**Background**
Builders of screen printers, laminators and board-handling machines need to take out small errors in how a wafer, film or circuit board lies. Two cameras read its marks, and a table corrects X, Y and angle. We supply such builders and want a motorised alignment stage that drops into their machines. We are a precision machining shop with three-axis machines and two fitters; there is no budget for dies or moulds.

**Goals**
- Work surface 160 mm square.
- Travel ±5 mm in X and Y with the table square, and ±3° about its centre. Some shift may be given up when the table is turned.
- 10 mm/s at each driven axis.
- Payload 35 kg on a level table, its centre up to 50 mm off the middle.
- Repeatability ±5 µm, also when lightly laden.
- Table parallel to the mounting face within 0.05 mm.
- Finds its zero after power-up from any position, and can be moved by hand with power off.
- Survives being driven or turned by hand against its end stops.

**Constraints**
- Height at most 65 mm. Everything, the moving table included, stays within 200 x 200 mm, except cable tails behind the stage.
- Mass at most 3.5 kg.
- A light path 20 mm across through the middle in every position.
- Work fixing: four M4 threads on a 120 mm square, and two 4 mm dowel holes 120 mm apart on the X centre line.
- Host fixing: four M4 screws, each 79 mm from one centre line and 40 mm from the other, repeating every quarter turn, fitted from above.
- 24 V DC. Drive electronics sit in the host's cabinet; each driven axis has one nine-pole D-sub plug. No cable may run to the table.
- Clean, dry indoor air; short corrections, several a minute.
- 300 stages a year, at a works cost of about 2,000 euros each.

## Design

**What the numbers ask for**

The payload weighs 35 × 9.81 = 343 N; I use 345 N. Moving it is easy. Reaching 10 mm/s in 0.05 s takes about 38 kg × 0.2 m/s² = 8 N, and rolling drag at 1 % adds 3 N. The hard demands are the low height, freedom from play under a light load, and the blow when somebody turns an axis into its stop.

**Three motions in 65 mm**

| Layout | At the brief's limits | Verdict |
|---|---|---|
| X, Y and rotary stages stacked | Three 28 mm motors, one per layer, make 84 mm. Beside the table, one motor with its knob makes 160 + 41 = 201 mm. Upper motors also drag cables along. | Too big |
| One plane, three supports on a 50 mm radius | Payload over one support: 345/3 × (1 + 2) = 345 N there | Possible, higher load |
| One plane, four supports on the same radius | 345/4 × (1 + 2) = 259 N there, with a rigid table | Chosen |

Each support has a lower slide, a cross slide and a pivot. Three lower slides are driven: U and V along Y, W along X. The fourth idles. U and V together shift the table in Y, W shifts it in X, and U against V with a matching W turns it. All motors stay on the base.

Four supports can rock, so each is measured on the bench and gets a shim ground for it. I still size each support for the full 345 N. The payload can also lift the opposite support, so guides and pivots must hold both ways.

**How far each slide goes**

A 3° turn takes 50 × sin 3° = 2.62 mm at each support. The idler follows W + U − V, at most 5 + 2.62 = 7.62 mm. Crossed roller guides with 30 mm rails and 21 mm cages give ±9 mm, because a cage moves half as far as its slide. Free slides stop at ±8.5 mm. Driven slides trip a sensor at ±5.5 mm and meet pins at ±6.5 mm.

**Screw and motor under the table**

A ball screw with 1 mm lead makes a 200-step motor's full step 5 µm; a 2 mm lead would make it 10 µm. Microstepping drivers can divide the step further. The cameras close the loop, so an encoder buys little. Nor would its wires fit: four motor cores and five sensor cores fill the nine poles. Open-loop steppers serve the cost aim too.

| Per driven axis | Needed | Given |
|---|---|---|
| Running force | about 11 N, plus preload drag and the rotor's own inertia | 2π × 0.9 × 0.035 N m / 1 mm = 198 N, rated 195 N |
| Speed | 10 mm/s | 600 rpm |
| Screw bearings at rest | 565 N (0.1 N m at the knob) | 1100 N |

The motor has a 28 mm frame. A 35 mm frame standing 1 mm off the base would raise the screw from 23 to 26.5 mm above the mounting face. The nut's 11.4 mm bore would then reach 32.2 mm and break through the carriage's top at 30 mm.

The nut sits in the carriage itself. Only 39.5 mm lie between motor face and pivot, so the screw bearings sit in a round nose that enters a notch in the carriage. At the stop, 0.5 mm remains between them.

**No play at a light load**

Gravity cannot be trusted to close gaps. The guides are preloaded by three M2 screws each, the nut by its balls, the screw bearings as a matched pair. Every drive pushes the table through a pivot, so the 10 × 21 × 5 mm crossed roller bearings are bought preloaded as well. Clamped outer rings stand 0.1 mm out of seats whose depth is held to ±0.015 mm, so the clamp bears as long as the rings are less than 0.085 mm under width. The screw bearings' two rings share that, so the makers' width tolerances must be checked before release.

**Running into the ends**

Driven carriages meet hardened 2.5 mm pins. The idler meets two blocks level with its pivot bearing, so the blow does not tip the guides. At 565 N such a block sees 565 × 32.5 / 225 mm³ = 82 MPa at its foot, against a yield of about 275 MPa. Its two M3 screws take 565 × 32.5 / 6.5 / 2 = 1,410 N each, under the 2,920 N proof load of class 8.8.

**Pieces and how they are made**

At 300 a year every metal piece is cut from stock. Four equal carriages and upper blocks give batches of 1,200 and save set-ups, though the idler's nut bore stays empty.

| Pieces | Material | Process and what it asks |
|---|---|---|
| Base, table | aluminium 6061-T6 | milled, anodised; the base's support pockets cut in one set-up |
| Middle, upper and limit blocks | aluminium 6061-T6 | milled, anodised; inside corners open or rounded |
| Motor bracket | aluminium 6061-T6 | milled; pilot, bearing seat and sole in one set-up |
| Sensor bracket | aluminium 6061-T6 | milled, anodised |
| Bottom block | steel C45 | milled; seat and underside ground parallel |
| Height shim | stainless 430 | laser cut; magnetic, so the grinder's chuck holds it |
| Pivot flange, retainer | steel C45 | turned; flange head milled square and ground |
| Clamp plate, bearing cap | stainless 304 | laser cut, flat |
| Flag | steel DC01 | laser cut, one bend |
| Knob | aluminium 6061-T6 | turned, anodised |
| Sensor board | FR4 | etched and soldered |

Aluminium plates are a matter of mass. After their pockets, base and table hold about 197 and 224 cm³; in steel these two alone would weigh 3.3 kg and leave 0.2 kg for all the rest.

Guides, bearings, ball screws, couplings, motors, sensors and connectors are bought.

**Finding zero, and the cables**

Each driven support has an upright board with two limit sensors and an origin sensor. A flag on the carriage darkens the origin over one half of the travel, so the axis knows which way to go. All three run home together at one speed.

V's and W's cables follow the base's edges to the rear. U's runs between the aperture and W's support under two clips. Nothing wired moves.

**Building and servicing it**

1. Build each support from its top: the pivot, then, upside down, the cross slide and the lower slide. Measure it, grind its shim, and screw both into the base from below.
2. Dowel the brackets to the base, pass the screws through, and fit bearings, locknut and cap. A socket reaches the locknut before the cap goes on.
3. Add motors, knobs, sensors and harness. Two holes in each board let a key reach the flag's screws while the sensors work.
4. Lower the table onto four square pivot heads with 1 mm lead-ins.

With the table off, the coupling's clamp screw on the ball screw's side is open from above, and a motor comes out with its coupling, without disturbing the screw bearings. For the host's screws, the table is run 5 mm aside; its edge then clears the 7 mm heads by 0.5 mm.

**Check against the brief**

| Target | Verdict |
|---|---|
| Work surface | Met: 160 × 160 mm |
| ±5 mm, ±3° | Met separately. At full turn only 2.38 mm of shift is sure in every direction |
| 10 mm/s | To be tested at 600 rpm under load |
| 35 kg, 50 mm off | To be tested. With two rollers per cage bearing, the mean is 345 / 4 / sin 45° = 122 N each, before tipping, which must be added and the sum set against the guide maker's load per roller |
| ±5 µm; parallel within 0.05 mm | To be tested; supports are shimmed level within 0.005 mm, but the base's pocket floors and the table's seats still need a tolerance |
| Zero, hand movement | Met: origin sensors; 13 mm knobs with 15.5 mm clear below the table |
| End stops | To be tested, see below |
| Height | Met: 55 mm |
| 200 × 200 mm | Met: 174 mm with harness at rest, about 178 mm swept by the table |
| Mass | Met by estimate: 2.8 kg |
| Light path | Met: 40 − 2 × 7.07 = 25.9 mm at a corner of the travel |
| Work and host fixings, plugs, 24 V | Met; the pivot heads below limit the dowels to 5 mm of depth |
| Dry air, short corrections | Suited to greased, open guides; life to be tested |
| 2,000 euros | Not costed; bought parts have to be quoted and machining hours counted. Open-loop motors, repeated blocks and no dies serve it |

Weak spots:
- The stop pins are slender. The keel strikes about 4 mm above the seat: 280 N from the motor gives 740 MPa, and 565 N from the knob about 1,500 MPa. Hence hardened pins, and a test. This stays open: the blow comes on top and must be worked out. The 3 mm between the rails leaves no room for stout pins, so if these fail, keel and rib must be lowered to strike nearer the seat.
- The idler has no sensor. The controller must keep the table within its rating; beyond that, only the limit blocks help. Whether the host's builder will program that limit is still to be asked.
- The guides are unsealed, which suits this air and no dirtier one.
- There is no brake. Holding current keeps the place, and on a level table gravity does not load the screws.

design.py (build123d, millimetres) builds the pieces and their assembly, and ends with product, the parts list, where each made piece names the folder of its shop programs. Its other words: bodies: what moves as one, the first standing still; joins: how the copies of a body hold; joints: a tree, each at 0 in the pose drawn; stops: copies that meet at the end of a range; loops: pins that close a linkage; couples: gears, screws, belts and cables; cables: drawn only; order: each copy with the way it comes from, and how far; show: about six seconds of the product at work; in_place: wound, tied or threaded where it sits; carries: the load of its use; yearly: how many are made in a year; spec: the ratings, loads, sizes and flows of such a product; drives: what moves each axis; tools: tool points with their payload; unit: two parts of one bought reducer or screw; tolerances: datums, sizes and fits that matter, by piece. Part 1 of 2:

FILE: design.py
"""Motorised UVW alignment stage: a 160 mm table on four X-Y-pivot supports, three of them driven by ball screws."""
from math import radians, sin, tan

from build123d import *


# Heights named _Z are above the underside of the base. A support is laid out about its pivot:
# x points away from the middle of the stage, and the motor lies toward -y.

# Threads: pitch of the coarse series, and ISO 4762 heads (diameter, height, key)
PITCH = {2: 0.4, 2.5: 0.45, 3: 0.5, 4: 0.7}
HEAD = {2: (3.8, 2, 1.5), 2.5: (4.5, 2.5, 2), 3: (5.5, 3, 2.5)}
SUNK_HEAD_D, SUNK_HEAD_H = 6.72, 1.86  # ISO 10642 M3
BUTTON_HEAD_D, BUTTON_HEAD_H, BUTTON_CBORE_DEPTH = 5.7, 1.65, 1.8  # ISO 7380 M3
M2_CLEAR, M3_CLEAR, M3_CBORE, M3_CBORE_DEPTH = 2.2, 3.4, 6, 3.3
LEAD_IN, SMALL_LEAD_IN = 0.3, 0.2
FIT = 0.05  # play of a pilot in its recess
REAM_SHORT = 0.5  # a blind hole is drilled so much deeper than it is reamed

# Plates
BASE_W, BASE_T = 170, 8
TABLE_W, TABLE_T, GAP = 160, 10, 37
TABLE_Z = BASE_T + GAP
TOP_Z = TABLE_Z + TABLE_T
CORNER, EDGE = 2, 0.5
APERTURE = 40
WORK_PITCH, DOWEL_PITCH, DOWEL_D = 120, 120, 4
FLANGE_PITCH = 14
MOUNT_AT, MOUNT_D, MOUNT_CBORE, MOUNT_DEPTH = (79, 40), 4.5, 8, 4.5
SUPPORT_R = 50
SIDES = {"U": 0, "V": 180, "W": 90, "Idler": 270}
AXES = ("U", "V", "W")
TRAVEL, TURN = 5, 3
TRIP, STOP = 5.5, 6.5  # a driven slide's limit sensors and stop pins
FREE_STOP = 8.5  # of the idler and the cross slides: full shift and full turn at once take 7.6 of the guides' 9

# Crossed roller guide, size 2, 30 long
RAIL_L, RAIL_W, RAIL_H, PAIR_W = 30, 5.6, 6, 12
RAIL_PITCH, RAIL_HOLE_IN, RAIL_HOLE, RAIL_CBORE, RAIL_CBORE_DEPTH = 15, 2.5, 2.5, 4.4, 2
ROLLER_D, ROLLER_PITCH, ROLLERS, CAGE_L, CAGE_T = 2, 4, 5, 21, 0.5
END_SCREW_D, END_SCREW_H, END_SCREW_L = 5.4, 1.2, 3

# Section of every slide, across from its centre rib
RIB, RIB_L, RIB_H = 1.5, 22, 2
PAD = RIB + RAIL_W
CHANNEL = RIB + PAIR_W
INNER_HOLE, OUTER_HOLE = RIB + RAIL_HOLE_IN, CHANNEL - RAIL_HOLE_IN
RELIEF, RELIEF_W = 0.5, 7.5
SKIRT_H, SKIRT = RAIL_H - RELIEF, 17
PRELOAD_AT = (-RAIL_PITCH / 2, 0, RAIL_PITCH / 2)
ADJUST = 0.3  # gap behind the rail that the preload screws press
KEEL_W, KEEL_H = 2, 3.7  # what hangs between the inner rails and meets the stops
LOWER_Z, LOWER_Y, UPPER_Z = 9, 2.5, 30.5

# Bottom block, and its shim and pocket in the base
BOTTOM_W, BOTTOM_L, BOTTOM_T, BOTTOM_R = 28, 40, 4, 4
BOTTOM_Z = LOWER_Z - RELIEF - BOTTOM_T
BOTTOM_SCREWS, KEY_WAY_D = (20, 32), 4.2
PIN_D, PIN_PRESS, PIN_L, PIN_SUNK = 2.5, 2.48, 10, 0.3
SHIM_T, SHIM_PLAY = 0.8, 0.4  # each shim is ground to suit its support, 0.65 to 0.95, so that the four stand level within 0.005
POCKET_Z, POCKET_R = BOTTOM_Z - SHIM_T, 3.5

# Middle block
MIDDLE_Z = LOWER_Z + RAIL_H
MIDDLE_H = UPPER_Z - RELIEF - MIDDLE_Z
MIDDLE_OUT = 15.5
MIDDLE_NEAR, MIDDLE_FAR = LOWER_Y - RAIL_L / 2, LOWER_Y + RAIL_L / 2
NOTCH_W, NOTCH_DEPTH, NOTCH_R = 22, 6, 2.6
KEEL_L = 11
LOWER_PIN = KEEL_L / 2 + STOP + PIN_D / 2
LUG_L, LUG_H = 5, 5.8
SCREW_CLEAR = 7

# Upper block and pivot
UPPER_SEAT_Z, UPPER_T = UPPER_Z + RAIL_H, 6.4
UPPER_TOP_Z = UPPER_SEAT_Z + UPPER_T
CROSS_STOP = LUG_L / 2 + FREE_STOP
PIVOT_BORE, PIVOT_OD, PIVOT_H = 10, 21, 5  # crossed roller bearing 10 x 21 x 5; the drives push through it, so it is bought preloaded by 0 to 0.008
PROUD = 0.1  # an outer ring stands out of its seat, so that its clamp bears on it
SEAT_BAND = 0.015  # plus or minus, on the depth of such a seat
PIVOT_SEAT = PIVOT_H - PROUD
PIVOT_Z = UPPER_TOP_Z - PIVOT_SEAT
PIVOT_TOP_Z = PIVOT_Z + PIVOT_H
PIVOT_SHOULDER = 17.5
PIVOT_INNER_LAND, PIVOT_OUTER_LAND, PIVOT_ROLLER = 14, 16.5, 2.5
CLAMP_W, CLAMP_T, CLAMP_R, CLAMP_PITCH = 29, 1.5, 2.5, 24
FLANGE_W, FLANGE_R, FLANGE_T, FLANGE_LEAD_IN, FLANGE_CBORE_DEPTH, SPIGOT_L = 21, 4, 5, 1, 4.3, 4.8
NECK_H = TABLE_Z - PIVOT_TOP_Z
HEAD_ROOM_D, HEAD_ROOM_DEPTH = 40, 2.5
RETAINER_T, HUB_D, HUB_H, HUB_ROOM_D, HUB_ROOM_DEPTH = 1, 8, 3, 8.2, 3.2

# The idler's limit blocks meet its upper block level with the pivot, so that the guides carry none of the blow
LIMIT_W, LIMIT_L, LIMIT_H, LIMIT_PAD, LIMIT_PAD_H = 14, 11.5, PIVOT_TOP_Z - BASE_T, 1.5, PIVOT_H
LIMIT_SCREW, LIMIT_PITCH = 5, 7.5

# Motor, NEMA 11, and knob
AXIS_X, AXIS_Z = 2, 23
MOTOR_W, MOTOR_L, MOTOR_Y, MOTOR_CORNER, BELL_L, COVER_T = 28, 31, -39.5, 1.5, 8, 1
MOTOR_PITCH, MOTOR_PILOT, MOTOR_PILOT_H, SHAFT_D, SHAFT_L = 23, 22, 1.5, 5, 8
MOTOR_SCREW_L = 35
COVER_SCREW_R, COVER_SCREW_D, COVER_SCREW_H = 10.5, 2.4, 0.6
KNOB_D, KNOB_L, KNOB_GAP, SHAFT_FLAT = 13, 9, 1, 2

# Motor bracket, measured from the motor's face
BRACKET_PLATE, BRACKET_L, NOSE_END, NOSE_D, HOUSING_TOP = 6, 20, 26, 14, 7
FOOT_HOLE, FOOT_SCREW, FOOT_DOWEL = 11, 10, 16
FOOT_DOWEL_D, FOOT_DOWEL_PRESS, FOOT_DOWEL_L, FOOT_DOWEL_IN, FOOT_DOWEL_DEPTH = 3, 2.98, 12, 4.5, 5.5
FOOT_DOWEL_SLOT = FOOT_DOWEL_D + 0.4  # one dowel places the bracket; the other, in a slot that points at the first, only squares it
# Matched pair of AC4-12, 30 degrees, face to face: its preload is ground in, and is there once the outer rings are clamped.
# It bears 1100 N at rest and is rated 930 N running, against 280 N from the motor and 565 N from the knob.
BEARING_BORE, BEARING_OD, BEARING_H = 4, 12, 4
BEARING_INNER_LAND, BEARING_OUTER_LAND, BEARING_BALL, BEARING_LOW_LAND = 6.4, 9.6, 2.4, 10.2
BEARING_AT = 16.8
CHAMBER_END, SEAT_END = BEARING_AT + PROUD, BEARING_AT + 2 * BEARING_H
CAP_D, CAP_T, CAP_SCREWS = 21.7, 2, (15, 8)
LOCKNUT_H = 2.2
COUPLING_D, COUPLING_L, COUPLING_AT = 12, 12.4, 2.1

# Ball screw 6 x 1, measured from the motor's face
SCREW_D, LEAD, SCREW_END_D = 6, 1, 3
SCREW_START, LOCK_THREAD_FROM, LOCK_THREAD_TO, TRACK_TO = 8.7, 14.6, 17.6, 67.5
TAIL_D, TAIL_L, TAIL_FLATS = 5, 3.5, 4
NUT_D, NUT_L, NUT_FLANGE_D, NUT_FLANGE_T, NUT_FLATS, NUT_PITCH = 11, 11, 23, 3.5, 15, 17
NUT_BORE_D, NUT_BORE_DEPTH = NUT_D + 0.4, NUT_L + 0.5  # the nut centres itself on the screw before it is screwed tight

# Sensor bracket and board
BAR_IN, BAR_OUT, BAR_L, BAR_H = 16.5, 21.5, 32, 8.5
BAR_HOLE_X, BAR_HOLES = 19, (-13, 0, 13)
TRAY_OUT, TRAY_NEAR, TRAY_FAR, TRAY_T = 29, -24, 26, 2.5
TRAY_HOLE_AT, TRAY_HOLE_D = (25, 23), 2
TIE_Y, TIE_W, TIE_T = -20.5, 2.5, 0.8
TIE_SLOT_X, TIE_SLOT_W, TIE_SLOT_L, TIE_GROOVE, TIE_GROOVE_W = 23.5, 2, 4.5, 1, 3.5
BOARD_NEAR, BOARD_FAR, BOARD_Z, BOARD_H, BOARD_T = -14, 21, 11, 18.5, 1.6
BOARD_PITCH, BOARD_SCREW_Z = 13, 13.8

# Limit and origin sensors, their flag and their socket
BLADE_Z, BLADE_W, BLADE_L, FLAG_T, FLAG_BEND_R = 22.5, 8, 4.7, 0.8, 0.8
FLAG_W, FLAG_H, FLAG_PITCH, FLAG_SCREW_Z, FLAG_R = 13, 5, 7, 27, 1
FLAG_SLOT = M2_CLEAR + 1  # the flag is slid until the origin sensor switches at mid-travel, and screwed tight there
FLAG_KEY_WAY_D = 2.5  # in the board, in line with the flag's screws at mid-travel
SENSOR_Y = BLADE_W / 2 + TRIP
ORIGIN_Y = -BLADE_W / 2  # the blade darkens it over the whole half of the travel toward the motor
SENSOR_W, SENSOR_L, SENSOR_H, SENSOR_SLOT, SENSOR_SLOT_DEPTH = 2.6, 4.5, 2.9, 2, 2.2
SENSOR_PINS, SENSOR_DRILL = (2, 3.55), 0.7
SOCKET_Y, SOCKET_Z, SOCKET_PITCH, SOCKET_DRILL = 16.5, 23.5, 2, 0.75  # JST PH, side entry
BOARD_WAYS, MOTOR_WAYS = 5, 4
SOCKET_ENDS, SOCKET_H, SOCKET_BACK, SOCKET_MOUTH = 3.9, 4.8, 1.35, 6.25
PLUG_ENDS, PLUG_H, PLUG_IN, PLUG_OUT = 2.7, 3.6, 4.8, 2
MOTOR_SOCKET_Z, MOTOR_SOCKET_FROM, MOTOR_SOCKET_L = 17, 24, 6

# Harness
CABLE_D, CABLE_X, CABLE_Z = 5.5, 32.5, 14
LEAD_D, LEAD_X, LEAD_Z = 3.2, 26.7, 12.8
WIRE_D = 0.9
SLEEVE_D, SLEEVE_L, SLEEVE_Y = 8, 29, 11
BOOT_D, BOOT_L, BOOT_Y = 4.4, 5, 17
BLACK_TIE_Y = -38.5
LABEL_D, LABEL_L, LABEL_Y = 7.5, 17, -44
SADDLE_AT, SADDLE_L, SADDLE_W, SADDLE_H, SADDLE_FLOOR, SADDLE_R = (-78.5, -65), 13, 10, 6, 2, 1.2

# Way of the U cable between the supports, and the plugs behind the stage
CLIP_T, CLIP_W, CLIP_ARM = 0.8, 8, 6
LANE_X, LANE_Z, LANE_END, LANE_ANGLE, LANE_CLIP_BACK, EDGE_CLIP_Y = -34, 12, (59, 33), 6.5, 35, 62
DSUB_W, DSUB_H, DSUB_L = 31, 15, 38  # D-sub, shell size E
DSUB_AT = {"U": (-8, 102, 0), "V": (40, 120, -12), "W": (92, 94, 30)}

UP, DOWN = (Align.CENTER, Align.CENTER, Align.MIN), (Align.CENTER, Align.CENTER, Align.MAX)


def level(z):
    return Plane.XY.offset(z)


def grid(x, y):
    """The four corners of a rectangle about the origin."""
    return [(i * x / 2, j * y / 2) for i, j in ((1, 1), (-1, 1), (-1, -1), (1, -1))]


def block(x0, x1, y0, y1, z0, z1, mode=Mode.ADD):
    with Locations((x0, y0, z0)):
        Box(x1 - x0, y1 - y0, z1 - z0, align=Align.MIN, mode=mode)


def bore(d, depth, lead_in=0.0):
    """A flat-bottomed hole down from each current location."""
    Cylinder(d / 2, depth, align=DOWN, mode=Mode.SUBTRACT)
    if lead_in:
        Cone(d / 2, d / 2 + lead_in, lead_in, align=DOWN, mode=Mode.SUBTRACT)


def drill_depth(size, thread):
    return thread + 2 * PITCH[size]


def drilled(d, depth):
    """A blind hole with its drill point."""
    bore(d, depth)
    with Locations((0, 0, -depth)):
        Cone(0, d / 2, d / 2 * tan(radians(20)), align=DOWN, mode=Mode.SUBTRACT)


def blind_thread(size, thread):
    bore(size, thread)
    drilled(size - PITCH[size], drill_depth(size, thread))


def pin_span(ways):
    return (ways - 1) * SOCKET_PITCH


def section(*points):
    """Half a turned section, as (radius, z)."""
    with BuildSketch(Plane.XZ) as half:
        Polygon(*points, align=None)
    return half.sketch


def hexagon(z, across_flats):
    with BuildSketch(level(z)) as key:
        RegularPolygon(across_flats / 2, 6, major_radius=False)
    return key.sketch


def plate_outline(width):
    with BuildSketch() as outline:
        Rectangle(width, width)
        chamfer(outline.vertices(), CORNER)
        Circle(APERTURE / 2, mode=Mode.SUBTRACT)
    return outline.sketch


def support(name):
    return Rot(0, 0, SIDES[name]) * Pos(SUPPORT_R, 0, 0)


def on_base(names, points):
    """Where points of the named supports lie on the base."""
    return [tuple((support(name) * Pos(*point)).position)[:2] for name in names for point in points]


def from_below(points, z=0):
    return [Pos(x, y, z) * FLIP for x, y in points]


LANE = Pos(*LANE_END, LANE_Z) * Rot(0, 0, LANE_ANGLE)
CLIP_PLACES = [LANE * Pos(-LANE_CLIP_BACK, 0, 0), Pos(LANE_X, EDGE_CLIP_Y, LANE_Z) * Rot(0, 0, 90)]
CLIP_HOLES = [tuple((place * Pos(0, -CLIP_ARM)).position)[:2] for place in CLIP_PLACES]
MOUNT_HOLES = [tuple((Rot(0, 0, turn) * Pos(*MOUNT_AT)).position)[:2] for turn in SIDES.values()]
BLOCK_HOLES = [(x, LOWER_Y + y) for x, y in grid(*BOTTOM_SCREWS)]
FOOT_SCREWS = [(AXIS_X + side * FOOT_HOLE, MOTOR_Y + FOOT_SCREW) for side in (-1, 1)]
FOOT_DOWELS = [(AXIS_X + side * FOOT_HOLE, MOTOR_Y + FOOT_DOWEL) for side in (-1, 1)]
BAR_SCREWS = [(BAR_HOLE_X, y) for y in BAR_HOLES]
LIMIT_PLACES = [Rot(0, 0, turn) * Pos(0, SKIRT + FREE_STOP, BASE_T) for turn in (0, 180)]
LIMIT_HOLES = [(side * LIMIT_PITCH / 2, LIMIT_SCREW) for side in (-1, 1)]
LIMIT_SCREWS = [tuple((place * Pos(*hole)).position)[:2] for place in LIMIT_PLACES for hole in LIMIT_HOLES]
RAIL_THREAD, NUT_THREAD, FLAG_THREAD, BOLT_THREAD, FOOT_THREAD = 4.6, 5.3, 4.8, 5.7, 6.1
FLIP = Rot(180, 0, 0)


# Made pieces

def make_base():
    with BuildPart() as base:
        extrude(plate_outline(BASE_W), BASE_T)
        chamfer(base.edges().group_by(Axis.Z)[0] + base.edges().group_by(Axis.Z)[-1], EDGE)
        with BuildSketch(level(BASE_T)):  # pockets that locate the supports
            with Locations(*[support(name) * Pos(0, LOWER_Y) for name in SIDES]):
                RectangleRounded(BOTTOM_W + FIT, BOTTOM_L + FIT, POCKET_R)
        extrude(amount=POCKET_Z - BASE_T, mode=Mode.SUBTRACT)
        mouths = base.faces().sort_by(Axis.Z)[-1].inner_wires()
        chamfer([edge for mouth in mouths if len(mouth.edges()) > 1 for edge in mouth.edges()], LEAD_IN)
        with Locations(level(BASE_T)):
            with Locations(*MOUNT_HOLES):
                bore(MOUNT_D, BASE_T)
                bore(MOUNT_CBORE, MOUNT_DEPTH, LEAD_IN)
            with Locations(*on_base(SIDES, BAR_SCREWS)):
                bore(2, BASE_T)
            with Locations(SADDLE_AT):
                bore(3, BASE_T)
            with Locations(*CLIP_HOLES):
                bore(2.5, BASE_T)
        with Locations(*from_below(on_base(SIDES, BLOCK_HOLES))):
            bore(M3_CLEAR, POCKET_Z)
            bore(M3_CBORE, BUTTON_CBORE_DEPTH)
        with Locations(*from_below(on_base(AXES, FOOT_SCREWS) + on_base(["Idler"], LIMIT_SCREWS))):
            bore(M3_CLEAR, BASE_T)
            bore(M3_CBORE, M3_CBORE_DEPTH)
        with Locations(*from_below(on_base(AXES, FOOT_DOWELS))):
            bore(FOOT_DOWEL_PRESS, BASE_T, LEAD_IN)
    return base.part


def make_table():
    with BuildPart() as table:
        extrude(plate_outline(TABLE_W), TABLE_T)
        chamfer(table.edges().group_by(Axis.Z)[0] + table.edges().group_by(Axis.Z)[-1], EDGE)
        with Locations(FLIP), PolarLocations(SUPPORT_R, len(SIDES)):  # room over the pivots
            bore(HEAD_ROOM_D, HEAD_ROOM_DEPTH)
        with BuildSketch():  # square pockets that locate and clock the flanges
            with PolarLocations(SUPPORT_R, len(SIDES)):
                RectangleRounded(FLANGE_W + FIT, FLANGE_W + FIT, POCKET_R)
        extrude(amount=FLANGE_T, mode=Mode.SUBTRACT)
        ceilings = table.faces().filter_by(Plane.XY).group_by(Axis.Z)[1]
        chamfer([edge for ceiling in ceilings for edge in ceiling.inner_wires()[0].edges()], EDGE)
        with Locations(level(TABLE_T)):
            with Locations(*grid(WORK_PITCH, WORK_PITCH)):
                bore(4, TABLE_T, SMALL_LEAD_IN)
            with GridLocations(DOWEL_PITCH, 0, 2, 1):
                bore(DOWEL_D, TABLE_T, SMALL_LEAD_IN)
            with Locations(*on_base(SIDES, grid(FLANGE_PITCH, FLANGE_PITCH))):
                bore(M3_CLEAR, TABLE_T)
                bore(M3_CBORE, M3_CBORE_DEPTH, LEAD_IN)
    return table.part


def make_bottom_block():
    seat = BOTTOM_T + RELIEF
    with BuildPart() as bottom:
        with BuildSketch():
            RectangleRounded(BOTTOM_W, BOTTOM_L, BOTTOM_R)
        extrude(amount=BOTTOM_T)
        chamfer(bottom.edges().group_by(Axis.Z)[0], LEAD_IN)
        Box(2 * PAD, RAIL_L, seat, align=UP)
        Box(2 * RIB, RIB_L, seat + RIB_H, align=UP)
        with Locations(level(seat)):
            with Locations(*grid(2 * INNER_HOLE, RAIL_PITCH)):
                bore(2, seat)
            with GridLocations(0, 2 * LOWER_PIN, 1, 2):
                bore(PIN_PRESS, seat)
        with Locations(level(BOTTOM_T)):
            with Locations(*grid(*BOTTOM_SCREWS)):
                bore(3, BOTTOM_T)
            with Locations(*grid(2 * OUTER_HOLE, RAIL_PITCH)):  # ways for the screws that lock the adjusting rail once its preload is set
                bore(KEY_WAY_D, BOTTOM_T)
    return bottom.part


def make_height_shim():
    with BuildPart() as shim:
        with BuildSketch():
            RectangleRounded(BOTTOM_W - SHIM_PLAY, BOTTOM_L - SHIM_PLAY, BOTTOM_R)
            with Locations(*grid(*BOTTOM_SCREWS)):
                Circle(M3_CLEAR / 2, mode=Mode.SUBTRACT)
        extrude(amount=SHIM_T)
    return shim.part


def make_middle_block():
    """The carriage: lower rails under it, cross rails on it, the ball nut in it. Its zero is on the lower rails' seat."""
    axis, seat = AXIS_Z - MIDDLE_Z, MIDDLE_H + RELIEF
    with BuildPart() as middle:
        block(-SKIRT, MIDDLE_OUT, MIDDLE_NEAR, MIDDLE_FAR, -SKIRT_H, MIDDLE_H)
        block(-SKIRT, MIDDLE_OUT, -PAD, PAD, MIDDLE_H, seat)
        block(-RIB_L / 2, RIB_L / 2, -RIB, RIB, seat, seat + RIB_H)
        block(-LUG_L / 2, LUG_L / 2, -RIB, RIB, seat, seat + LUG_H)  # meets the cross slide's stops
        block(-CHANNEL - ADJUST, CHANNEL, MIDDLE_NEAR, MIDDLE_FAR, -SKIRT_H, 0, Mode.SUBTRACT)
        block(-RELIEF_W, RELIEF_W, MIDDLE_NEAR, MIDDLE_FAR, 0, RELIEF, Mode.SUBTRACT)
        block(-KEEL_W / 2, KEEL_W / 2, LOWER_Y - KEEL_L / 2, LOWER_Y + KEEL_L / 2, -KEEL_H, RELIEF)
        with BuildSketch():  # room for the bracket's nose, and the way for both screws of the cross slide's adjusting rail
            with Locations((0, MIDDLE_NEAR)):
                RectangleRounded(NOTCH_W, 2 * NOTCH_DEPTH, NOTCH_R)
        extrude(amount=seat, mode=Mode.SUBTRACT)
        with Locations(Location((AXIS_X, MIDDLE_FAR, axis), (-90, 0, 0))):
            bore(SCREW_CLEAR, RAIL_L)
            bore(NUT_BORE_D, NUT_BORE_DEPTH, LEAD_IN)
            with GridLocations(NUT_PITCH, 0, 2, 1):
                blind_thread(3, NUT_THREAD)
        with Locations(level(seat)), Locations(*grid(RAIL_PITCH, 2 * INNER_HOLE)):
            blind_thread(2, RAIL_THREAD)
        with Locations(Location((0, LOWER_Y, 0), (180, 0, 0))), Locations(*grid(2 * OUTER_HOLE, RAIL_PITCH)):
            blind_thread(2, RAIL_THREAD)
        with Locations(*[Location((-SKIRT, LOWER_Y + y, -RAIL_H / 2), (0, -90, 0)) for y in PRELOAD_AT]):
            bore(2, SKIRT - CHANNEL)
        with Locations(Location((MIDDLE_OUT, 0, FLAG_SCREW_Z - MIDDLE_Z), (0, 90, 0))), GridLocations(0, FLAG_PITCH, 1, 2):
            blind_thread(2, FLAG_THREAD)
    return middle.part


def make_upper_block():
    """The cross slide, with the pivot's bearing seat. Its zero is on its rails' seat."""
    with BuildPart() as upper:
        block(-SKIRT, SKIRT, -SKIRT, SKIRT, -SKIRT_H, UPPER_T)
        block(-SKIRT, SKIRT, -CHANNEL - ADJUST, CHANNEL, -SKIRT_H, 0, Mode.SUBTRACT)
        block(-SKIRT, SKIRT, -RELIEF_W, RELIEF_W, 0, RELIEF, Mode.SUBTRACT)
        with PolarLocations(0, 2):  # its two stops
            block(CROSS_STOP, SKIRT, -KEEL_W / 2, KEEL_W / 2, -KEEL_H, RELIEF)
        with Locations(level(UPPER_T)):
            bore(PIVOT_SHOULDER, UPPER_T)
            bore(PIVOT_OD, PIVOT_SEAT, LEAD_IN)
            with Locations(*grid(RAIL_PITCH, 2 * OUTER_HOLE), *grid(CLAMP_PITCH, CLAMP_PITCH)):
                bore(2, UPPER_T)
        with Locations(*[Location((x, -SKIRT, -RAIL_H / 2), (90, 0, 0)) for x in PRELOAD_AT]):
            bore(2, SKIRT - CHANNEL)
    return upper.part


def make_clamp_plate():
    with BuildPart() as clamp:
        with BuildSketch():
            RectangleRounded(CLAMP_W, CLAMP_W, CLAMP_R)
            Circle(PIVOT_SHOULDER / 2, mode=Mode.SUBTRACT)
            with Locations(*grid(CLAMP_PITCH, CLAMP_PITCH)):
                Circle(M2_CLEAR / 2, mode=Mode.SUBTRACT)
        extrude(amount=CLAMP_T)
    return clamp.part


def make_pivot_flange():
    """A square head, which a gripper takes by its flats, on a spigot. Its zero is on the shoulder that stands on the bearing's inner ring."""
    spigot, neck, top = PIVOT_BORE / 2, PIVOT_INNER_LAND / 2, NECK_H + FLANGE_T
    with BuildPart() as flange:
        revolve(section((0, -SPIGOT_L), (spigot - LEAD_IN, -SPIGOT_L), (spigot, LEAD_IN - SPIGOT_L), (spigot, 0), (neck, 0), (neck, NECK_H), (0, NECK_H)), Axis.Z)
        with BuildSketch(level(NECK_H)):
            RectangleRounded(FLANGE_W, FLANGE_W, FLANGE_R)
        extrude(amount=FLANGE_T)
        chamfer(flange.edges().group_by(Axis.Z)[-1], FLANGE_LEAD_IN)
        with Locations(level(top)):
            bore(M3_CLEAR, top + SPIGOT_L)
            bore(M3_CBORE, FLANGE_CBORE_DEPTH)
            with Locations(*grid(FLANGE_PITCH, FLANGE_PITCH)):
                bore(3, FLANGE_T)
        with Locations(Location((0, 0, -SPIGOT_L), (180, 0, 0))):
            bore(HUB_ROOM_D, HUB_ROOM_DEPTH, LEAD_IN)
    return flange.part


def make_retainer():
    with BuildPart() as retainer:
        Cylinder(PIVOT_INNER_LAND / 2, RETAINER_T, align=DOWN)
        Cylinder(HUB_D / 2, HUB_H, align=UP)
        chamfer(retainer.edges().sort_by(Axis.Z)[-1], LEAD_IN)
        Hole(3 / 2)
    return retainer.part


def make_motor_bracket():
    """Its zero is the middle of the motor's face; the screw runs along +y."""
    half, floor = MOTOR_W / 2, BASE_T - AXIS_Z
    with BuildPart() as bracket:
        block(-half, half, 0, BRACKET_PLATE, floor, half)
        chamfer(bracket.edges().filter_by(Axis.Y).group_by(Axis.Z)[-1], MOTOR_CORNER)
        block(-half, half, 0, BRACKET_L, floor, HOUSING_TOP)
        with Locations(Rot(90, 0, 0)):
            Cylinder(NOSE_D / 2, NOSE_END, align=DOWN)
        chamfer(bracket.edges().group_by(Axis.Y)[-1], LEAD_IN)
        with Locations(Rot(90, 0, 0)):
            bore(MOTOR_PILOT, CHAMBER_END, LEAD_IN)  # NEMA 11 pilot; it runs on as the chamber, open on top for the coupling's clamp screw
            with Locations((0, 0, -CHAMBER_END)):
                bore(BEARING_OD, SEAT_END - CHAMBER_END, LEAD_IN)
                with Locations(*grid(*CAP_SCREWS)):
                    bore(2, BRACKET_L - CHAMBER_END)
            bore(BEARING_OUTER_LAND, NOSE_END)
            with Locations(*grid(MOTOR_PITCH, MOTOR_PITCH)[:2]):
                bore(2.5, BRACKET_PLATE)
            with Locations(*grid(MOTOR_PITCH, MOTOR_PITCH)[2:]):
                blind_thread(2.5, BOLT_THREAD)
        with Locations(*from_below([(0, FOOT_SCREW)], floor)), GridLocations(2 * FOOT_HOLE, 0, 2, 1):
            blind_thread(3, FOOT_THREAD)
        with Locations(*from_below([(0, FOOT_DOWEL)], floor)), GridLocations(2 * FOOT_HOLE, 0, 2, 1):
            bore(FOOT_DOWEL_D, FOOT_DOWEL_DEPTH, LEAD_IN)
            drilled(FOOT_DOWEL_D - 0.2, FOOT_DOWEL_DEPTH + REAM_SHORT)
        with BuildSketch(level(floor)):
            with Locations((FOOT_HOLE, FOOT_DOWEL)):
                SlotOverall(FOOT_DOWEL_SLOT, FOOT_DOWEL_D)
        extrude(amount=FOOT_DOWEL_DEPTH, mode=Mode.SUBTRACT)
    return bracket.part


def make_bearing_cap():
    """Passes over the locknut and clamps the outer rings. Its zero is on the face that bears on them."""
    with BuildPart() as cap:
        with BuildSketch():
            Circle(CAP_D / 2)
            Rectangle(CAP_D, 2 * HOUSING_TOP, mode=Mode.INTERSECT)
            Circle(BEARING_OUTER_LAND / 2, mode=Mode.SUBTRACT)
            with Locations(*grid(*CAP_SCREWS)):
                Circle(M2_CLEAR / 2, mode=Mode.SUBTRACT)
        extrude(amount=CAP_T)
    return cap.part


def make_limit_block():
    """Its zero is on the base, under the pad that the idler meets; the carriage passes below the pad."""
    with BuildPart() as limit:
        block(-LIMIT_W / 2, LIMIT_W / 2, 0, LIMIT_L, 0, LIMIT_H)
        block(-LIMIT_W / 2, LIMIT_W / 2, 0, LIMIT_PAD, 0, LIMIT_H - LIMIT_PAD_H, Mode.SUBTRACT)
        with Locations(*from_below(LIMIT_HOLES)):
            blind_thread(3, FOOT_THREAD)
    return limit.part


def make_knob():
    with BuildPart() as knob:
        Cylinder(KNOB_D / 2, KNOB_L, align=UP)
        chamfer(knob.edges().filter_by(GeomType.CIRCLE), EDGE)
        with Locations(level(KNOB_L)):
            bore(SHAFT_D, KNOB_L, LEAD_IN)
        with Locations(Location((0, KNOB_D / 2, KNOB_L / 2), (-90, 0, 0))):  # set screw
            bore(3, KNOB_D / 2)
    return knob.part


def make_sensor_bracket():
    """A bar for the board, with a tray for the harness. Its zero is on the base, under the bar's inner face."""
    bar, tray, slot = BAR_OUT - BAR_IN, TRAY_OUT - BAR_IN, TIE_SLOT_X - BAR_IN
    with BuildPart() as bracket:
        block(0, tray, TRAY_NEAR, TRAY_FAR, 0, TRAY_T)
        block(0, bar, -BAR_L / 2, BAR_L / 2, 0, BAR_H)
        with BuildSketch():  # way of the cable tie
            with Locations((slot, TIE_Y)):
                SlotOverall(TIE_SLOT_L, TIE_SLOT_W, rotation=90)
        extrude(amount=TRAY_T, mode=Mode.SUBTRACT)
        block(0, tray, TIE_Y - TIE_GROOVE_W / 2, TIE_Y + TIE_GROOVE_W / 2, 0, TIE_GROOVE, Mode.SUBTRACT)
        with Locations(*[(BAR_HOLE_X - BAR_IN, y, BAR_H) for y in BAR_HOLES]):
            bore(M2_CLEAR, BAR_H)
        with Locations((TRAY_HOLE_AT[0] - BAR_IN, TRAY_HOLE_AT[1], TRAY_T)):
            bore(TRAY_HOLE_D, TRAY_T)
        with Locations(Location((bar, 0, BOARD_SCREW_Z - BASE_T), (0, 90, 0))), GridLocations(0, BOARD_PITCH, 1, 2):
            bore(2, bar)
    return bracket.part


def make_flag():
    """Its zero lies between its screws, on the face that bears on the carriage; the blade stands along +z."""
    drop, outside = FLAG_SCREW_Z - BLADE_Z + FLAG_T / 2, FLAG_BEND_R + FLAG_T
    with BuildPart() as flag:
        with BuildSketch(Plane.YZ) as side:
            Polygon((0, 0), (0, FLAG_T), (FLAG_T - drop, FLAG_T), (FLAG_T - drop, BLADE_L), (-drop, BLADE_L), (-drop, 0), align=None)
            fillet(side.vertices().sort_by_distance((-drop, 0))[0], outside)
            fillet(side.vertices().sort_by_distance((FLAG_T - drop, FLAG_T))[0], FLAG_BEND_R)
        extrude(amount=BLADE_W / 2, both=True)
        with BuildSketch():
            RectangleRounded(FLAG_W, FLAG_H, FLAG_R)
        extrude(amount=FLAG_T)
        with BuildSketch():
            with GridLocations(FLAG_PITCH, 0, 2, 1):
                SlotOverall(FLAG_SLOT, M2_CLEAR)
        extrude(amount=FLAG_T, mode=Mode.SUBTRACT)
    return flag.part


BOARD_HOLES = [(side * BOARD_PITCH / 2, BOARD_SCREW_Z - BOARD_Z) for side in (-1, 1)]
SENSOR_SPOTS = [(y, BLADE_Z - BOARD_Z) for y in (-SENSOR_Y, SENSOR_Y, ORIGIN_Y)]
SOCKET_SPOT = (SOCKET_Y, SOCKET_Z - BOARD_Z)
FLAG_KEY_WAYS = [(side * FLAG_PITCH / 2, FLAG_SCREW_Z - BOARD_Z) for side in (-1, 1)]


def make_sensor_board():
    with BuildPart() as board:
        block(BOARD_NEAR, BOARD_FAR, 0, BOARD_H, 0, BOARD_T)
        with Locations(*BOARD_HOLES):
            Hole(M2_CLEAR / 2)
        with Locations(*FLAG_KEY_WAYS):
            Hole(FLAG_KEY_WAY_D / 2)
        with Locations(*SENSOR_SPOTS), Locations(*grid(*SENSOR_PINS)):
            Hole(SENSOR_DRILL / 2)
        with Locations(SOCKET_SPOT), GridLocations(0, SOCKET_PITCH, 1, BOARD_WAYS):
            Hole(SOCKET_DRILL / 2)
    return board.part


# Bought pieces

def make_cap_screw(size, length):
    head_d, head_h, key = HEAD[size]
    with BuildPart() as screw:
        Cylinder(head_d / 2, head_h, align=UP)
        chamfer(screw.edges().sort_by(Axis.Z)[-1], head_h / 12)
        Cylinder(size / 2, length, align=DOWN)
        extrude(hexagon(head_h, key), -head_h * 0.55, mode=Mode.SUBTRACT)
    return screw.part


def make_sunk_screw(length):
    with BuildPart() as screw:
        Cone(3 / 2, SUNK_HEAD_D / 2, SUNK_HEAD_H, align=DOWN)
        Cylinder(3 / 2, length, align=DOWN)
        extrude(hexagon(0, 2), -1.3, mode=Mode.SUBTRACT)
    return screw.part


def make_button_screw(length):
    with BuildPart() as screw:
        Cylinder(BUTTON_HEAD_D / 2, BUTTON_HEAD_H, align=UP)
        fillet(screw.edges().sort_by(Axis.Z)[-1], 1.4)
        Cylinder(3 / 2, length, align=DOWN)
        extrude(hexagon(BUTTON_HEAD_H, 2), -1.1, mode=Mode.SUBTRACT)
    return screw.part


def make_pan_screw(length):
    with BuildPart() as screw:
        Cylinder(2, 1.6, align=UP)
        fillet(screw.edges().sort_by(Axis.Z)[-1], 0.85)
        Cylinder(1, length, align=DOWN)
        with Locations(level(1.6)), PolarLocations(0, 2, angular_range=180):
            Box(2, 0.5, 0.9, align=DOWN, mode=Mode.SUBTRACT)
    return screw.part


def make_set_screw(size, length, key):
    with BuildPart() as screw:
        Cylinder(size / 2, length, align=DOWN)
        chamfer(screw.edges().sort_by(Axis.Z)[0], size * 0.12)
        extrude(hexagon(0, key), -length * 0.4, mode=Mode.SUBTRACT)
    return screw.part


def make_dowel(d, length):
    with BuildPart() as dowel:
        Cylinder(d / 2, length, align=UP)
        chamfer(dowel.edges().filter_by(GeomType.CIRCLE), d / 10)
    return dowel.part


def make_locknut():
    with BuildPart() as nut:
        extrude(hexagon(0, 7), LOCKNUT_H)
        Hole(BEARING_BORE / 2)
    return nut.part


def make_rail():
    """Its back lies on y = 0, and its vee opens toward +y."""
    with BuildPart() as rail:
        block(-RAIL_L / 2, RAIL_L / 2, 0, RAIL_W, 0, RAIL_H)
        with Locations(Location((0, PAIR_W / 2, RAIL_H / 2), (45, 0, 0))):
            Box(RAIL_L, ROLLER_D, ROLLER_D, mode=Mode.SUBTRACT)
        flanks = rail.faces().sort_by_distance((0, RAIL_W - ROLLER_D / 4, RAIL_H / 2))[:2]
        chamfer(flanks.edges().filter_by(Axis.X, reverse=True), LEAD_IN)  # where the cage enters
        with Locations((0, RAIL_HOLE_IN, RAIL_H)), GridLocations(RAIL_PITCH, 0, 2, 1):
            bore(RAIL_HOLE, RAIL_H)
            bore(RAIL_CBORE, RAIL_CBORE_DEPTH)
        with Locations(*[Location((end * RAIL_L / 2, RAIL_W / 2, RAIL_H / 2), (0, end * 90, 0)) for end in (-1, 1)]):
            bore(2, END_SCREW_L + 1)
    return rail.part


def make_roller_cage():
    with BuildPart() as cage:
        Box(CAGE_L, CAGE_T, RAIL_H - 1)
        for k in range(ROLLERS):
            with Locations(Location(((k - ROLLERS // 2) * ROLLER_PITCH, 0, 0), (45 + 90 * k, 0, 0))):
                Cylinder(ROLLER_D / 2, ROLLER_D - 0.1)
    return cage.part


def make_end_screw():
    with BuildPart() as screw:
        Cylinder(END_SCREW_D / 2, END_SCREW_H, align=UP)
        Cylinder(1, END_SCREW_L, align=DOWN)
        extrude(hexagon(END_SCREW_H, 1.3), -0.9, mode=Mode.SUBTRACT)
    return screw.part


def raceway(pitch_d, element, height, rollers, play=0.0):
    with BuildSketch(Plane.XZ) as track:
        with Locations((pitch_d / 2, height / 2)):
            if rollers:
                Rectangle(element + play, element + play, rotation=45)
            else:
                Circle((element + play) / 2)
    return track.sketch


def make_inner_ring(hole, inner_land, outer_land, height, element, rollers=False):
    with BuildPart() as ring:
        Cylinder(inner_land / 2, height, align=UP)
        Hole(hole / 2)
        revolve(raceway((inner_land + outer_land) / 2, element, height, rollers, 0.02), Axis.Z, mode=Mode.SUBTRACT)
    return ring.part


def make_outer_ring(outside, inner_land, outer_land, height, element, rollers=False, low_land=None):
    """An angular contact bearing has its low land on top, and takes thrust on the face below."""
    with BuildPart() as ring:
        Cylinder(outside / 2, height, align=UP)
        Hole(outer_land / 2)
        if low_land:
            with Locations(level(height)):
                bore(low_land, height / 2)
        revolve(raceway((inner_land + outer_land) / 2, element, height, rollers), Axis.Z)
    return ring.part


def make_ball_screw():
    """Along z from the motor's face; the ball track is left plain"""
    end, journal, track, tail = SCREW_END_D / 2, BEARING_BORE / 2, SCREW_D / 2, TAIL_D / 2
    with BuildPart() as screw:
        revolve(section((0, SCREW_START), (end - LEAD_IN, SCREW_START), (end, SCREW_START + LEAD_IN), (end, LOCK_THREAD_FROM),
                        (journal - LEAD_IN, LOCK_THREAD_FROM), (journal, LOCK_THREAD_FROM + LEAD_IN), (journal, SEAT_END),
                        (track, SEAT_END), (track, TRACK_TO - EDGE), (tail, TRACK_TO), (tail, TRACK_TO + TAIL_L), (0, TRACK_TO + TAIL_L)), Axis.Z)
        with Locations(level(TRACK_TO)), GridLocations(TAIL_FLATS + TAIL_D, 0, 2, 1):  # a spanner holds it here against the locknut
            Box(TAIL_D, TAIL_D, TAIL_L, align=UP, mode=Mode.SUBTRACT)
    return screw.part


def make_ball_nut():
    with BuildPart() as nut:
        with BuildSketch():
            Circle(NUT_FLANGE_D / 2)
            Rectangle(NUT_FLANGE_D, NUT_FLATS, mode=Mode.INTERSECT)
            with GridLocations(NUT_PITCH, 0, 2, 1):
                Circle(M3_CLEAR / 2, mode=Mode.SUBTRACT)
        extrude(amount=NUT_FLANGE_T)
        Cylinder((NUT_D - 0.02) / 2, NUT_L, align=DOWN)
        chamfer(nut.edges().sort_by(Axis.Z)[0], LEAD_IN)
        Hole(SCREW_D / 2 + FIT)
    return nut.part


def make_coupling():
    """Two clamp hubs and the disc pack between them."""
    with BuildPart() as coupling:
        Cylinder(COUPLING_D / 2, COUPLING_L, align=UP)
        with Locations(level(COUPLING_L / 2)):
            Cylinder(COUPLING_D / 2, 1, mode=Mode.SUBTRACT)
            Cylinder(COUPLING_D / 2 - 1, 1)
        Hole(SCREW_END_D / 2)
        Cylinder(SHAFT_D / 2, COUPLING_L / 2, align=UP, mode=Mode.SUBTRACT)
        with Locations(*[Location((3.9, -COUPLING_D / 2, z), (90, 0, 0)) for z in (2, COUPLING_L - 2)]):
            bore(3.2, 4.2)
            with Locations((0, 0, -4.2)):
                Cylinder(1.4, 1.4, align=UP)
    return coupling.part


ROTOR_D, ROTOR_L = 15, 15


def make_motor():
    """Stator and end bells, behind z = 0, with the socket on the +x side."""
    socket_y, socket_w = AXIS_Z - MOTOR_SOCKET_Z, pin_span(MOTOR_WAYS) + SOCKET_ENDS
    with BuildPart() as motor:
        Box(MOTOR_W, MOTOR_W, MOTOR_L - COVER_T, align=DOWN)
        chamfer(motor.edges().filter_by(Axis.Z), MOTOR_CORNER)
        with BuildSketch(level(-BELL_L)):  # the laminations stand back from the bells
            Rectangle(MOTOR_W, MOTOR_W)
            RectangleRounded(MOTOR_W - 0.4, MOTOR_W - 0.4, 2.5, mode=Mode.SUBTRACT)
        extrude(amount=2 * BELL_L - MOTOR_L, mode=Mode.SUBTRACT)
        Cylinder((MOTOR_PILOT - FIT) / 2, MOTOR_PILOT_H, align=UP)
        with Locations(level(-MOTOR_L / 2)):
            Cylinder(ROTOR_D / 2 + 0.1, ROTOR_L + 0.2, mode=Mode.SUBTRACT)
        Hole(SHAFT_D / 2 + FIT)
        with Locations(*grid(MOTOR_PITCH, MOTOR_PITCH)):
            bore(2.7, MOTOR_L)
        block(MOTOR_W / 2, MOTOR_W / 2 + SOCKET_H, socket_y - socket_w / 2, socket_y + socket_w / 2, -MOTOR_SOCKET_FROM - MOTOR_SOCKET_L, -MOTOR_SOCKET_FROM)
        with Locations((MOTOR_W / 2 + SOCKET_H / 2, socket_y, -MOTOR_SOCKET_FROM)):
            Box(PLUG_H, pin_span(MOTOR_WAYS) + PLUG_ENDS, PLUG_IN, align=DOWN, mode=Mode.SUBTRACT)
    return motor.part


def make_motor_cover():
    """The bright plate on the rear bell, notched for the through screws, with the heads of its own four."""
    with BuildPart() as cover:
        with BuildSketch():
            Rectangle(MOTOR_W, MOTOR_W)
            with Locations(*grid(MOTOR_W, MOTOR_W)):
                RectangleRounded(10.6, 10.6, 2.8, mode=Mode.SUBTRACT)
            Circle(KNOB_D / 2 + 1, mode=Mode.SUBTRACT)
        extrude(amount=COVER_T)
        with PolarLocations(COVER_SCREW_R, 4):
            Cylinder(COVER_SCREW_D / 2, COVER_SCREW_H, align=DOWN)
        fillet(cover.edges().group_by(Axis.Z)[0], 0.4)
        with Locations(level(-COVER_SCREW_H)), PolarLocations(COVER_SCREW_R, 4), PolarLocations(0, 2, angular_range=180):
            Box(1.2, 0.3, 0.4, align=UP, mode=Mode.SUBTRACT)
    return cover.part


def make_rotor():
    back = -MOTOR_L - KNOB_GAP - KNOB_L
    with BuildPart() as rotor:
        with Locations(level(SHAFT_L)):
            Cylinder(SHAFT_D / 2, SHAFT_L - back, align=DOWN)
        chamfer(rotor.edges().filter_by(GeomType.CIRCLE), LEAD_IN)
        with Locations(level(-MOTOR_L / 2)):
            Cylinder(ROTOR_D / 2, ROTOR_L)
        block(-SHAFT_D, SHAFT_D, SHAFT_FLAT, SHAFT_D, back, back + KNOB_L - 1, Mode.SUBTRACT)
    return rotor.part


def make_sensor():
    """A slotted photo interrupter; it hangs under the board, whose underside is z = 0."""
    with BuildPart() as sensor:
        Box(SENSOR_W, SENSOR_L, SENSOR_H, align=DOWN)
        with Locations(level(-SENSOR_H)):
            Box(SENSOR_W, SENSOR_SLOT, SENSOR_SLOT_DEPTH, align=UP, mode=Mode.SUBTRACT)
        with Locations(*grid(*SENSOR_PINS)):
            Box(0.4, 0.4, BOARD_T + 0.6, align=UP)
    return sensor.part


def make_socket():
    span = pin_span(BOARD_WAYS)
    with BuildPart() as socket:
        block(-SOCKET_BACK, SOCKET_MOUTH, -(span + SOCKET_ENDS) / 2, (span + SOCKET_ENDS) / 2, -SOCKET_H, 0)
        with Locations(Location((SOCKET_MOUTH, 0, -SOCKET_H / 2), (0, 90, 0))):
            Box(PLUG_H, span + PLUG_ENDS, PLUG_IN, align=DOWN, mode=Mode.SUBTRACT)
        with GridLocations(0, SOCKET_PITCH, 1, BOARD_WAYS):
            Box(0.5, 0.5, BOARD_T + 0.6, align=UP)
    return socket.part


def make_plug(ways):
    width = pin_span(ways) + PLUG_ENDS
    with BuildPart() as plug:
        Box(PLUG_H, width + 0.06, PLUG_IN, align=DOWN)  # its ribs grip the socket
        Box(PLUG_H + 0.8, width + 1, PLUG_OUT, align=UP)
    return plug.part


def make_sleeve(outside, inside, length):
    with BuildPart() as sleeve:
        Cylinder(outside / 2, length, align=UP)
        Hole(inside / 2)
    return sleeve.part


def tie_loop(anchored, with_cable=True):
    """The band of a tie round cable and motor lead, about the cable's centre; anchored, it takes in the tray as well."""
    with BuildSketch() as bundle:
        if with_cable:
            Circle(CABLE_D / 2)
        with Locations((LEAD_X - CABLE_X, LEAD_Z - CABLE_Z)):
            Circle(LEAD_D / 2)
        if anchored:
            with Locations((TIE_SLOT_X + TIE_SLOT_W / 2 - CABLE_X, BASE_T + TIE_GROOVE - CABLE_Z)):
                Rectangle(TRAY_OUT - TIE_SLOT_X - TIE_SLOT_W / 2, TRAY_T - TIE_GROOVE, align=Align.MIN)
        make_hull()
    return offset(bundle.sketch, TIE_T) - bundle.sketch


def make_anchor_tie():
    band = tie_loop(anchored=True)
    with BuildPart() as tie:
        block(-1.5, 3.5, CABLE_D / 2 + 0.1, CABLE_D / 2 + 3.6, -2.3, 2.3)
        fillet(tie.edges(), EDGE)
        extrude(band, TIE_W / 2, both=True)
        block(-11.5, 0, CABLE_D / 2 + 1.6, CABLE_D / 2 + 1.6 + TIE_T, -TIE_W / 2, TIE_W / 2)
    return tie.part


def make_bundle_tie():
    band = tie_loop(anchored=False)
    with BuildPart() as tie:
        extrude(band, TIE_W / 2, both=True)
        block(CABLE_D / 2 + 0.1, CABLE_D / 2 + 3.6, -2, 2.5, -2.3, 2.3)
    return tie.part


def make_lead_tie():
    """Holds U's motor lead to its tray"""
    band, x, top = tie_loop(anchored=True, with_cable=False), LEAD_X - CABLE_X, LEAD_Z - CABLE_Z + LEAD_D / 2
    with BuildPart() as tie:
        extrude(band, TIE_W / 2, both=True)
        block(x - 2.5, x + 2.5, top + 0.1, top + 3.6, -2.3, 2.3)
    return tie.part


def make_tie_saddle():
    with BuildPart() as saddle:
        Box(SADDLE_L, SADDLE_W, SADDLE_H, align=UP)
        fillet(saddle.edges().filter_by(Axis.Z), SADDLE_R)
        fillet(saddle.edges().group_by(Axis.Z)[-1], EDGE)
        block(-SADDLE_L / 2, SADDLE_L / 2, 2 - SADDLE_W / 2, SADDLE_W / 2 - 2, SADDLE_FLOOR, SADDLE_H - 1.5, Mode.SUBTRACT)
        with Locations(level(SADDLE_H)):
            bore(SUNK_HEAD_D + 0.3, SADDLE_H - SADDLE_FLOOR)
        with Locations(level(SADDLE_FLOOR)):
            bore(M3_CLEAR, SADDLE_FLOOR, (SUNK_HEAD_D - M3_CLEAR) / 2)
    return saddle.part


def make_cable_clip():
    """A P-clip about a cable along x."""
    floor = BASE_T - LANE_Z
    with BuildPart() as clip:
        with BuildSketch(Plane.YZ):
            Circle(CABLE_D / 2 + CLIP_T)
            with Locations((0, floor)):
                Rectangle(CLIP_ARM + 2.5, 2 * CLIP_T, align=(Align.MAX, Align.MIN))
            Circle(CABLE_D / 2, mode=Mode.SUBTRACT)
        extrude(amount=CLIP_W / 2, both=True)
        with Locations((0, -CLIP_ARM, 0)):
            Hole(2.7 / 2)
    return clip.part


def make_dsub():
    """Hood, shell and jack screws; the cable enters at the origin, along +x."""
    with BuildPart() as dsub:
        with BuildSketch():
            Polygon((0, -6), (8, -6), (20, -DSUB_W / 2 + 5), (DSUB_L - 8, -DSUB_W / 2 + 5), (DSUB_L - 8, -DSUB_W / 2), (DSUB_L, -DSUB_W / 2), (DSUB_L, 0), (0, 0), align=None)
            mirror(about=Plane.XZ)
        extrude(amount=DSUB_H / 2, both=True)
        chamfer(dsub.edges().group_by(Axis.Z)[0] + dsub.edges().group_by(Axis.Z)[-1], 1)
        with BuildSketch(Plane.YZ.offset(DSUB_L)) as shell:
            Trapezoid(18, 9, 80)
            fillet(shell.vertices(), 2.5)
            offset(amount=-0.5, mode=Mode.SUBTRACT)
        extrude(amount=6)
        with Locations(Plane.YZ.offset(DSUB_L)):
            with Locations(*[(2.77 * k, -1.42) for k in range(-2, 3)], *[(2.77 * (k + 0.5), 1.42) for k in range(-2, 2)]):
                Cylinder(0.5, 5, align=UP)
            with GridLocations(25, 0, 2, 1):
                Cylinder(1.4, 5, align=UP)
                Cylinder(2.2, 14, align=DOWN)
    return dsub.part


# Places within a support

LOWER = Location((0, LOWER_Y, LOWER_Z), (0, 0, -90))
UPPER = Pos(0, 0, UPPER_Z)
SHAFT = Location((AXIS_X, MOTOR_Y, AXIS_Z), (-90, 0, 0))
NUT = Location((AXIS_X, MIDDLE_FAR, AXIS_Z), (-90, 0, 0))
KNOB = SHAFT * Pos(0, 0, -MOTOR_L - KNOB_GAP - KNOB_L)
BOARD = Plane.YZ.location * Pos(0, BOARD_Z, BAR_OUT)
FLAG = Plane.YZ.location * Pos(0, FLAG_SCREW_Z, MIDDLE_OUT)
SENSOR_PLUG = BOARD * Pos(*SOCKET_SPOT) * Location((SOCKET_MOUTH, 0, -SOCKET_H / 2), (0, 90, 0))
MOTOR_PLUG = SHAFT * Pos(MOTOR_W / 2 + SOCKET_H / 2, AXIS_Z - MOTOR_SOCKET_Z, -MOTOR_SOCKET_FROM)
BEARINGS = [SHAFT * Pos(0, 0, BEARING_AT), SHAFT * Pos(0, 0, SEAT_END) * FLIP]
CAP = SHAFT * Pos(0, 0, BEARING_AT) * FLIP

# Places within a slide, which runs along its own x
INNER_RAILS = [Rot(0, 0, turn) * Pos(0, RIB, 0) for turn in (0, 180)]
OUTER_RAILS = [Rot(0, 0, turn) * Pos(0, CHANNEL, RAIL_H) * FLIP for turn in (0, 180)]
CAGES = [rail * Pos(0, PAIR_W / 2, RAIL_H / 2) for rail in INNER_RAILS]
END_SCREWS = [rail * Location((end * RAIL_L / 2, RAIL_W / 2, RAIL_H / 2), (0, end * 90, 0)) for rail in INNER_RAILS for end in (-1, 1)]
PRELOAD_SCREWS = [Location((x, -CHANNEL - 3, RAIL_H / 2), (90, 0, 0)) for x in PRELOAD_AT]


def rail_screws(rails):
    return [rail * Pos(end * RAIL_PITCH / 2, RAIL_HOLE_IN, RAIL_H - RAIL_CBORE_DEPTH) for rail in rails for end in (-1, 1)]


def at_height(points, z):
    return [Pos(x, y, z) for x, y in points]


def along_harness(x, y, z):
    return Location((x, y, z), (90, 0, 0))


def each(names, piece, *places):
    return [support(name) * place * piece for name in names for place in places]


def both_slides(piece, places):
    """Copies in the lower slide, then in the cross slide, of one support after the other."""
    return each(SIDES, piece, *[slide * place for slide in (LOWER, UPPER) for place in places])


EDGE_AXES = ("V", "W")
SLEEVES = {"U": LANE * Rot(0, -90, 0), **{name: support(name) * along_harness(CABLE_X, SLEEVE_Y, CABLE_Z) for name in EDGE_AXES}}
DSUBS = {name: Location((x, y, DSUB_H / 2), (0, 0, turn)) for name, (x, y, turn) in DSUB_AT.items()}

if __name__ == "__main__":
    rail, sensor = make_rail(), make_sensor()
    m2x6, m2x8, m3x8, m3x10 = make_cap_screw(2, 6), make_cap_screw(2, 8), make_cap_screw(3, 8), make_cap_screw(3, 10)
    pivot_race = (PIVOT_INNER_LAND, PIVOT_OUTER_LAND, PIVOT_H, PIVOT_ROLLER, True)
    screw_race = (BEARING_INNER_LAND, BEARING_OUTER_LAND, BEARING_H, BEARING_BALL)
    assembly = Compound(children=[
        Location() * make_base(),  # Base-1
        Location((0, 0, TABLE_Z)) * make_table(),  # Table-1
        *each(SIDES, make_cap_screw(3, 6), *at_height(grid(FLANGE_PITCH, FLANGE_PITCH), TOP_Z - M3_CBORE_DEPTH)),  # Table screw

        *each(SIDES, make_bottom_block(), Pos(0, LOWER_Y, BOTTOM_Z)),  # Bottom block
        *each(SIDES, make_height_shim(), Pos(0, LOWER_Y, POCKET_Z)),  # Height shim
        *each(SIDES, make_button_screw(6), *from_below(BLOCK_HOLES, BUTTON_CBORE_DEPTH)),  # Block screw
        *each(SIDES, make_middle_block(), Pos(0, 0, MIDDLE_Z)),  # Middle block
        *each(SIDES, make_upper_block(), Pos(0, 0, UPPER_SEAT_Z)),  # Upper block
        *both_slides(rail, INNER_RAILS),  # Inner rail
        *both_slides(rail, OUTER_RAILS),  # Outer rail
        *both_slides(m2x8, rail_screws(INNER_RAILS)),  # Inner rail screw
        *both_slides(m2x8, rail_screws(OUTER_RAILS)),  # Outer rail screw
        *both_slides(make_roller_cage(), CAGES),  # Roller cage
        *both_slides(make_end_screw(), END_SCREWS),  # End screw
        *both_slides(make_set_screw(2, 3, 0.9), PRELOAD_SCREWS),  # Preload screw
        *each(AXES, make_dowel(PIN_D, PIN_L), *[Pos(0, LOWER_Y + end * LOWER_PIN, BOTTOM_Z + PIN_SUNK) for end in (-1, 1)]),  # Stop pin
        *each(["Idler"], make_limit_block(), *LIMIT_PLACES),  # Limit block
        *each(["Idler"], m3x10, *from_below(LIMIT_SCREWS, M3_CBORE_DEPTH)),  # Limit block screw

        *each(SIDES, make_outer_ring(PIVOT_OD, *pivot_race), Pos(0, 0, PIVOT_Z)),  # Pivot outer ring
        *each(SIDES, make_inner_ring(PIVOT_BORE, *pivot_race), Pos(0, 0, PIVOT_Z)),  # Pivot inner ring
        *each(SIDES, make_clamp_plate(), Pos(0, 0, PIVOT_TOP_Z)),  # Clamp plate
        *each(SIDES, m2x6, *at_height(grid(CLAMP_PITCH, CLAMP_PITCH), PIVOT_TOP_Z + CLAMP_T)),  # Clamp screw
        *each(SIDES, make_pivot_flange(), Pos(0, 0, PIVOT_TOP_Z)),  # Pivot flange
        *each(SIDES, make_retainer(), Pos(0, 0, PIVOT_Z)),  # Retainer
        *each(SIDES, m3x8, Pos(0, 0, TABLE_Z + FLANGE_T - FLANGE_CBORE_DEPTH)),  # Pivot screw

        *each(AXES, make_motor_bracket(), Pos(AXIS_X, MOTOR_Y, AXIS_Z)),  # Motor bracket
        *each(AXES, m3x10, *from_below(FOOT_SCREWS, M3_CBORE_DEPTH)),  # Bracket screw
        *each(AXES, make_dowel(FOOT_DOWEL_D, FOOT_DOWEL_L), *at_height(FOOT_DOWELS, BASE_T + FOOT_DOWEL_IN - FOOT_DOWEL_L)),  # Bracket dowel
        *each(AXES, make_outer_ring(BEARING_OD, *screw_race, low_land=BEARING_LOW_LAND), *BEARINGS),  # Screw bearing outer ring
        *each(AXES, make_inner_ring(BEARING_BORE, *screw_race), *BEARINGS),  # Screw bearing inner ring
        *each(AXES, make_bearing_cap(), CAP),  # Bearing cap
        *each(AXES, m2x6, *[CAP * place for place in at_height(grid(*CAP_SCREWS), CAP_T)]),  # Cap screw
        *each(AXES, make_ball_screw(), SHAFT),  # Ball screw
        *each(AXES, make_ball_nut(), NUT),  # Ball nut
        *each(AXES, m3x8, *[NUT * Pos(side * NUT_PITCH / 2, 0, NUT_FLANGE_T) for side in (-1, 1)]),  # Nut screw
        *each(AXES, make_locknut(), SHAFT * Pos(0, 0, BEARING_AT - LOCKNUT_H)),  # Locknut
        *each(AXES, make_coupling(), SHAFT * Pos(0, 0, COUPLING_AT)),  # Coupling
        *each(AXES, make_motor(), SHAFT),  # Motor
        *each(AXES, make_motor_cover(), SHAFT * Pos(0, 0, -MOTOR_L)),  # Motor cover
        *each(AXES, make_rotor(), SHAFT),  # Rotor
        *each(AXES, make_cap_screw(2.5, MOTOR_SCREW_L), *[SHAFT * Pos(x, y, COVER_T - MOTOR_L) * FLIP for x, y in grid(MOTOR_PITCH, MOTOR_PITCH)]),  # Motor screw
        *each(AXES, make_knob(), KNOB),  # Knob
        *each(AXES, make_set_screw(3, 4, 1.5), KNOB * Location((0, SHAFT_FLAT + 4, KNOB_L / 2), (-90, 0, 0))),  # Knob screw

        *each(AXES, make_flag(), FLAG),  # Flag
        *each(AXES, make_cap_screw(2, 5), *[FLAG * Pos(side * FLAG_PITCH / 2, 0, FLAG_T) for side in (-1, 1)]),  # Flag screw
        *each(AXES, make_sensor_bracket(), Pos(BAR_IN, 0, BASE_T)),  # Sensor bracket
        *each(AXES, make_cap_screw(2, 12), *at_height(BAR_SCREWS, BASE_T + BAR_H)),  # Bar screw
        *each(AXES, make_sensor_board(), BOARD),  # Sensor board
        *each(AXES, make_pan_screw(6), *[BOARD * place for place in at_height(BOARD_HOLES, BOARD_T)]),  # Board screw
        *each(AXES, sensor, *[BOARD * Pos(*spot) for spot in SENSOR_SPOTS[:2]]),  # Limit sensor
        *each(AXES, sensor, BOARD * Pos(*SENSOR_SPOTS[2])),  # Origin sensor
        *each(AXES, make_socket(), BOARD * Pos(*SOCKET_SPOT)),  # Board socket
        *each(AXES, make_plug(BOARD_WAYS), SENSOR_PLUG),  # Board plug
        *each(AXES, make_plug(MOTOR_WAYS), MOTOR_PLUG),  # Motor plug

        *[place * make_sleeve(SLEEVE_D, CABLE_D, SLEEVE_L) for place in SLEEVES.values()],  # Sleeve
        *each(AXES, make_sleeve(BOOT_D, LEAD_D, BOOT_L), along_harness(LEAD_X, BOOT_Y, LEAD_Z)),  # Boot
        *each(EDGE_AXES, make_sleeve(LABEL_D, CABLE_D, LABEL_L), along_harness(CABLE_X, LABEL_Y, CABLE_Z)),  # Label
        *each(EDGE_AXES, make_anchor_tie(), along_harness(CABLE_X, TIE_Y, CABLE_Z)),  # Anchor tie
        *each(EDGE_AXES, make_bundle_tie(), along_harness(CABLE_X, BLACK_TIE_Y, CABLE_Z)),  # Bundle tie
        *each(["U"], make_lead_tie(), along_harness(CABLE_X, TIE_Y, CABLE_Z)),  # Lead tie
        *[place * make_cable_clip() for place in CLIP_PLACES],  # Cable clip
        *[place * make_cap_screw(2.5, 8) for place in at_height(CLIP_HOLES, BASE_T + 2 * CLIP_T)],  # Clip screw
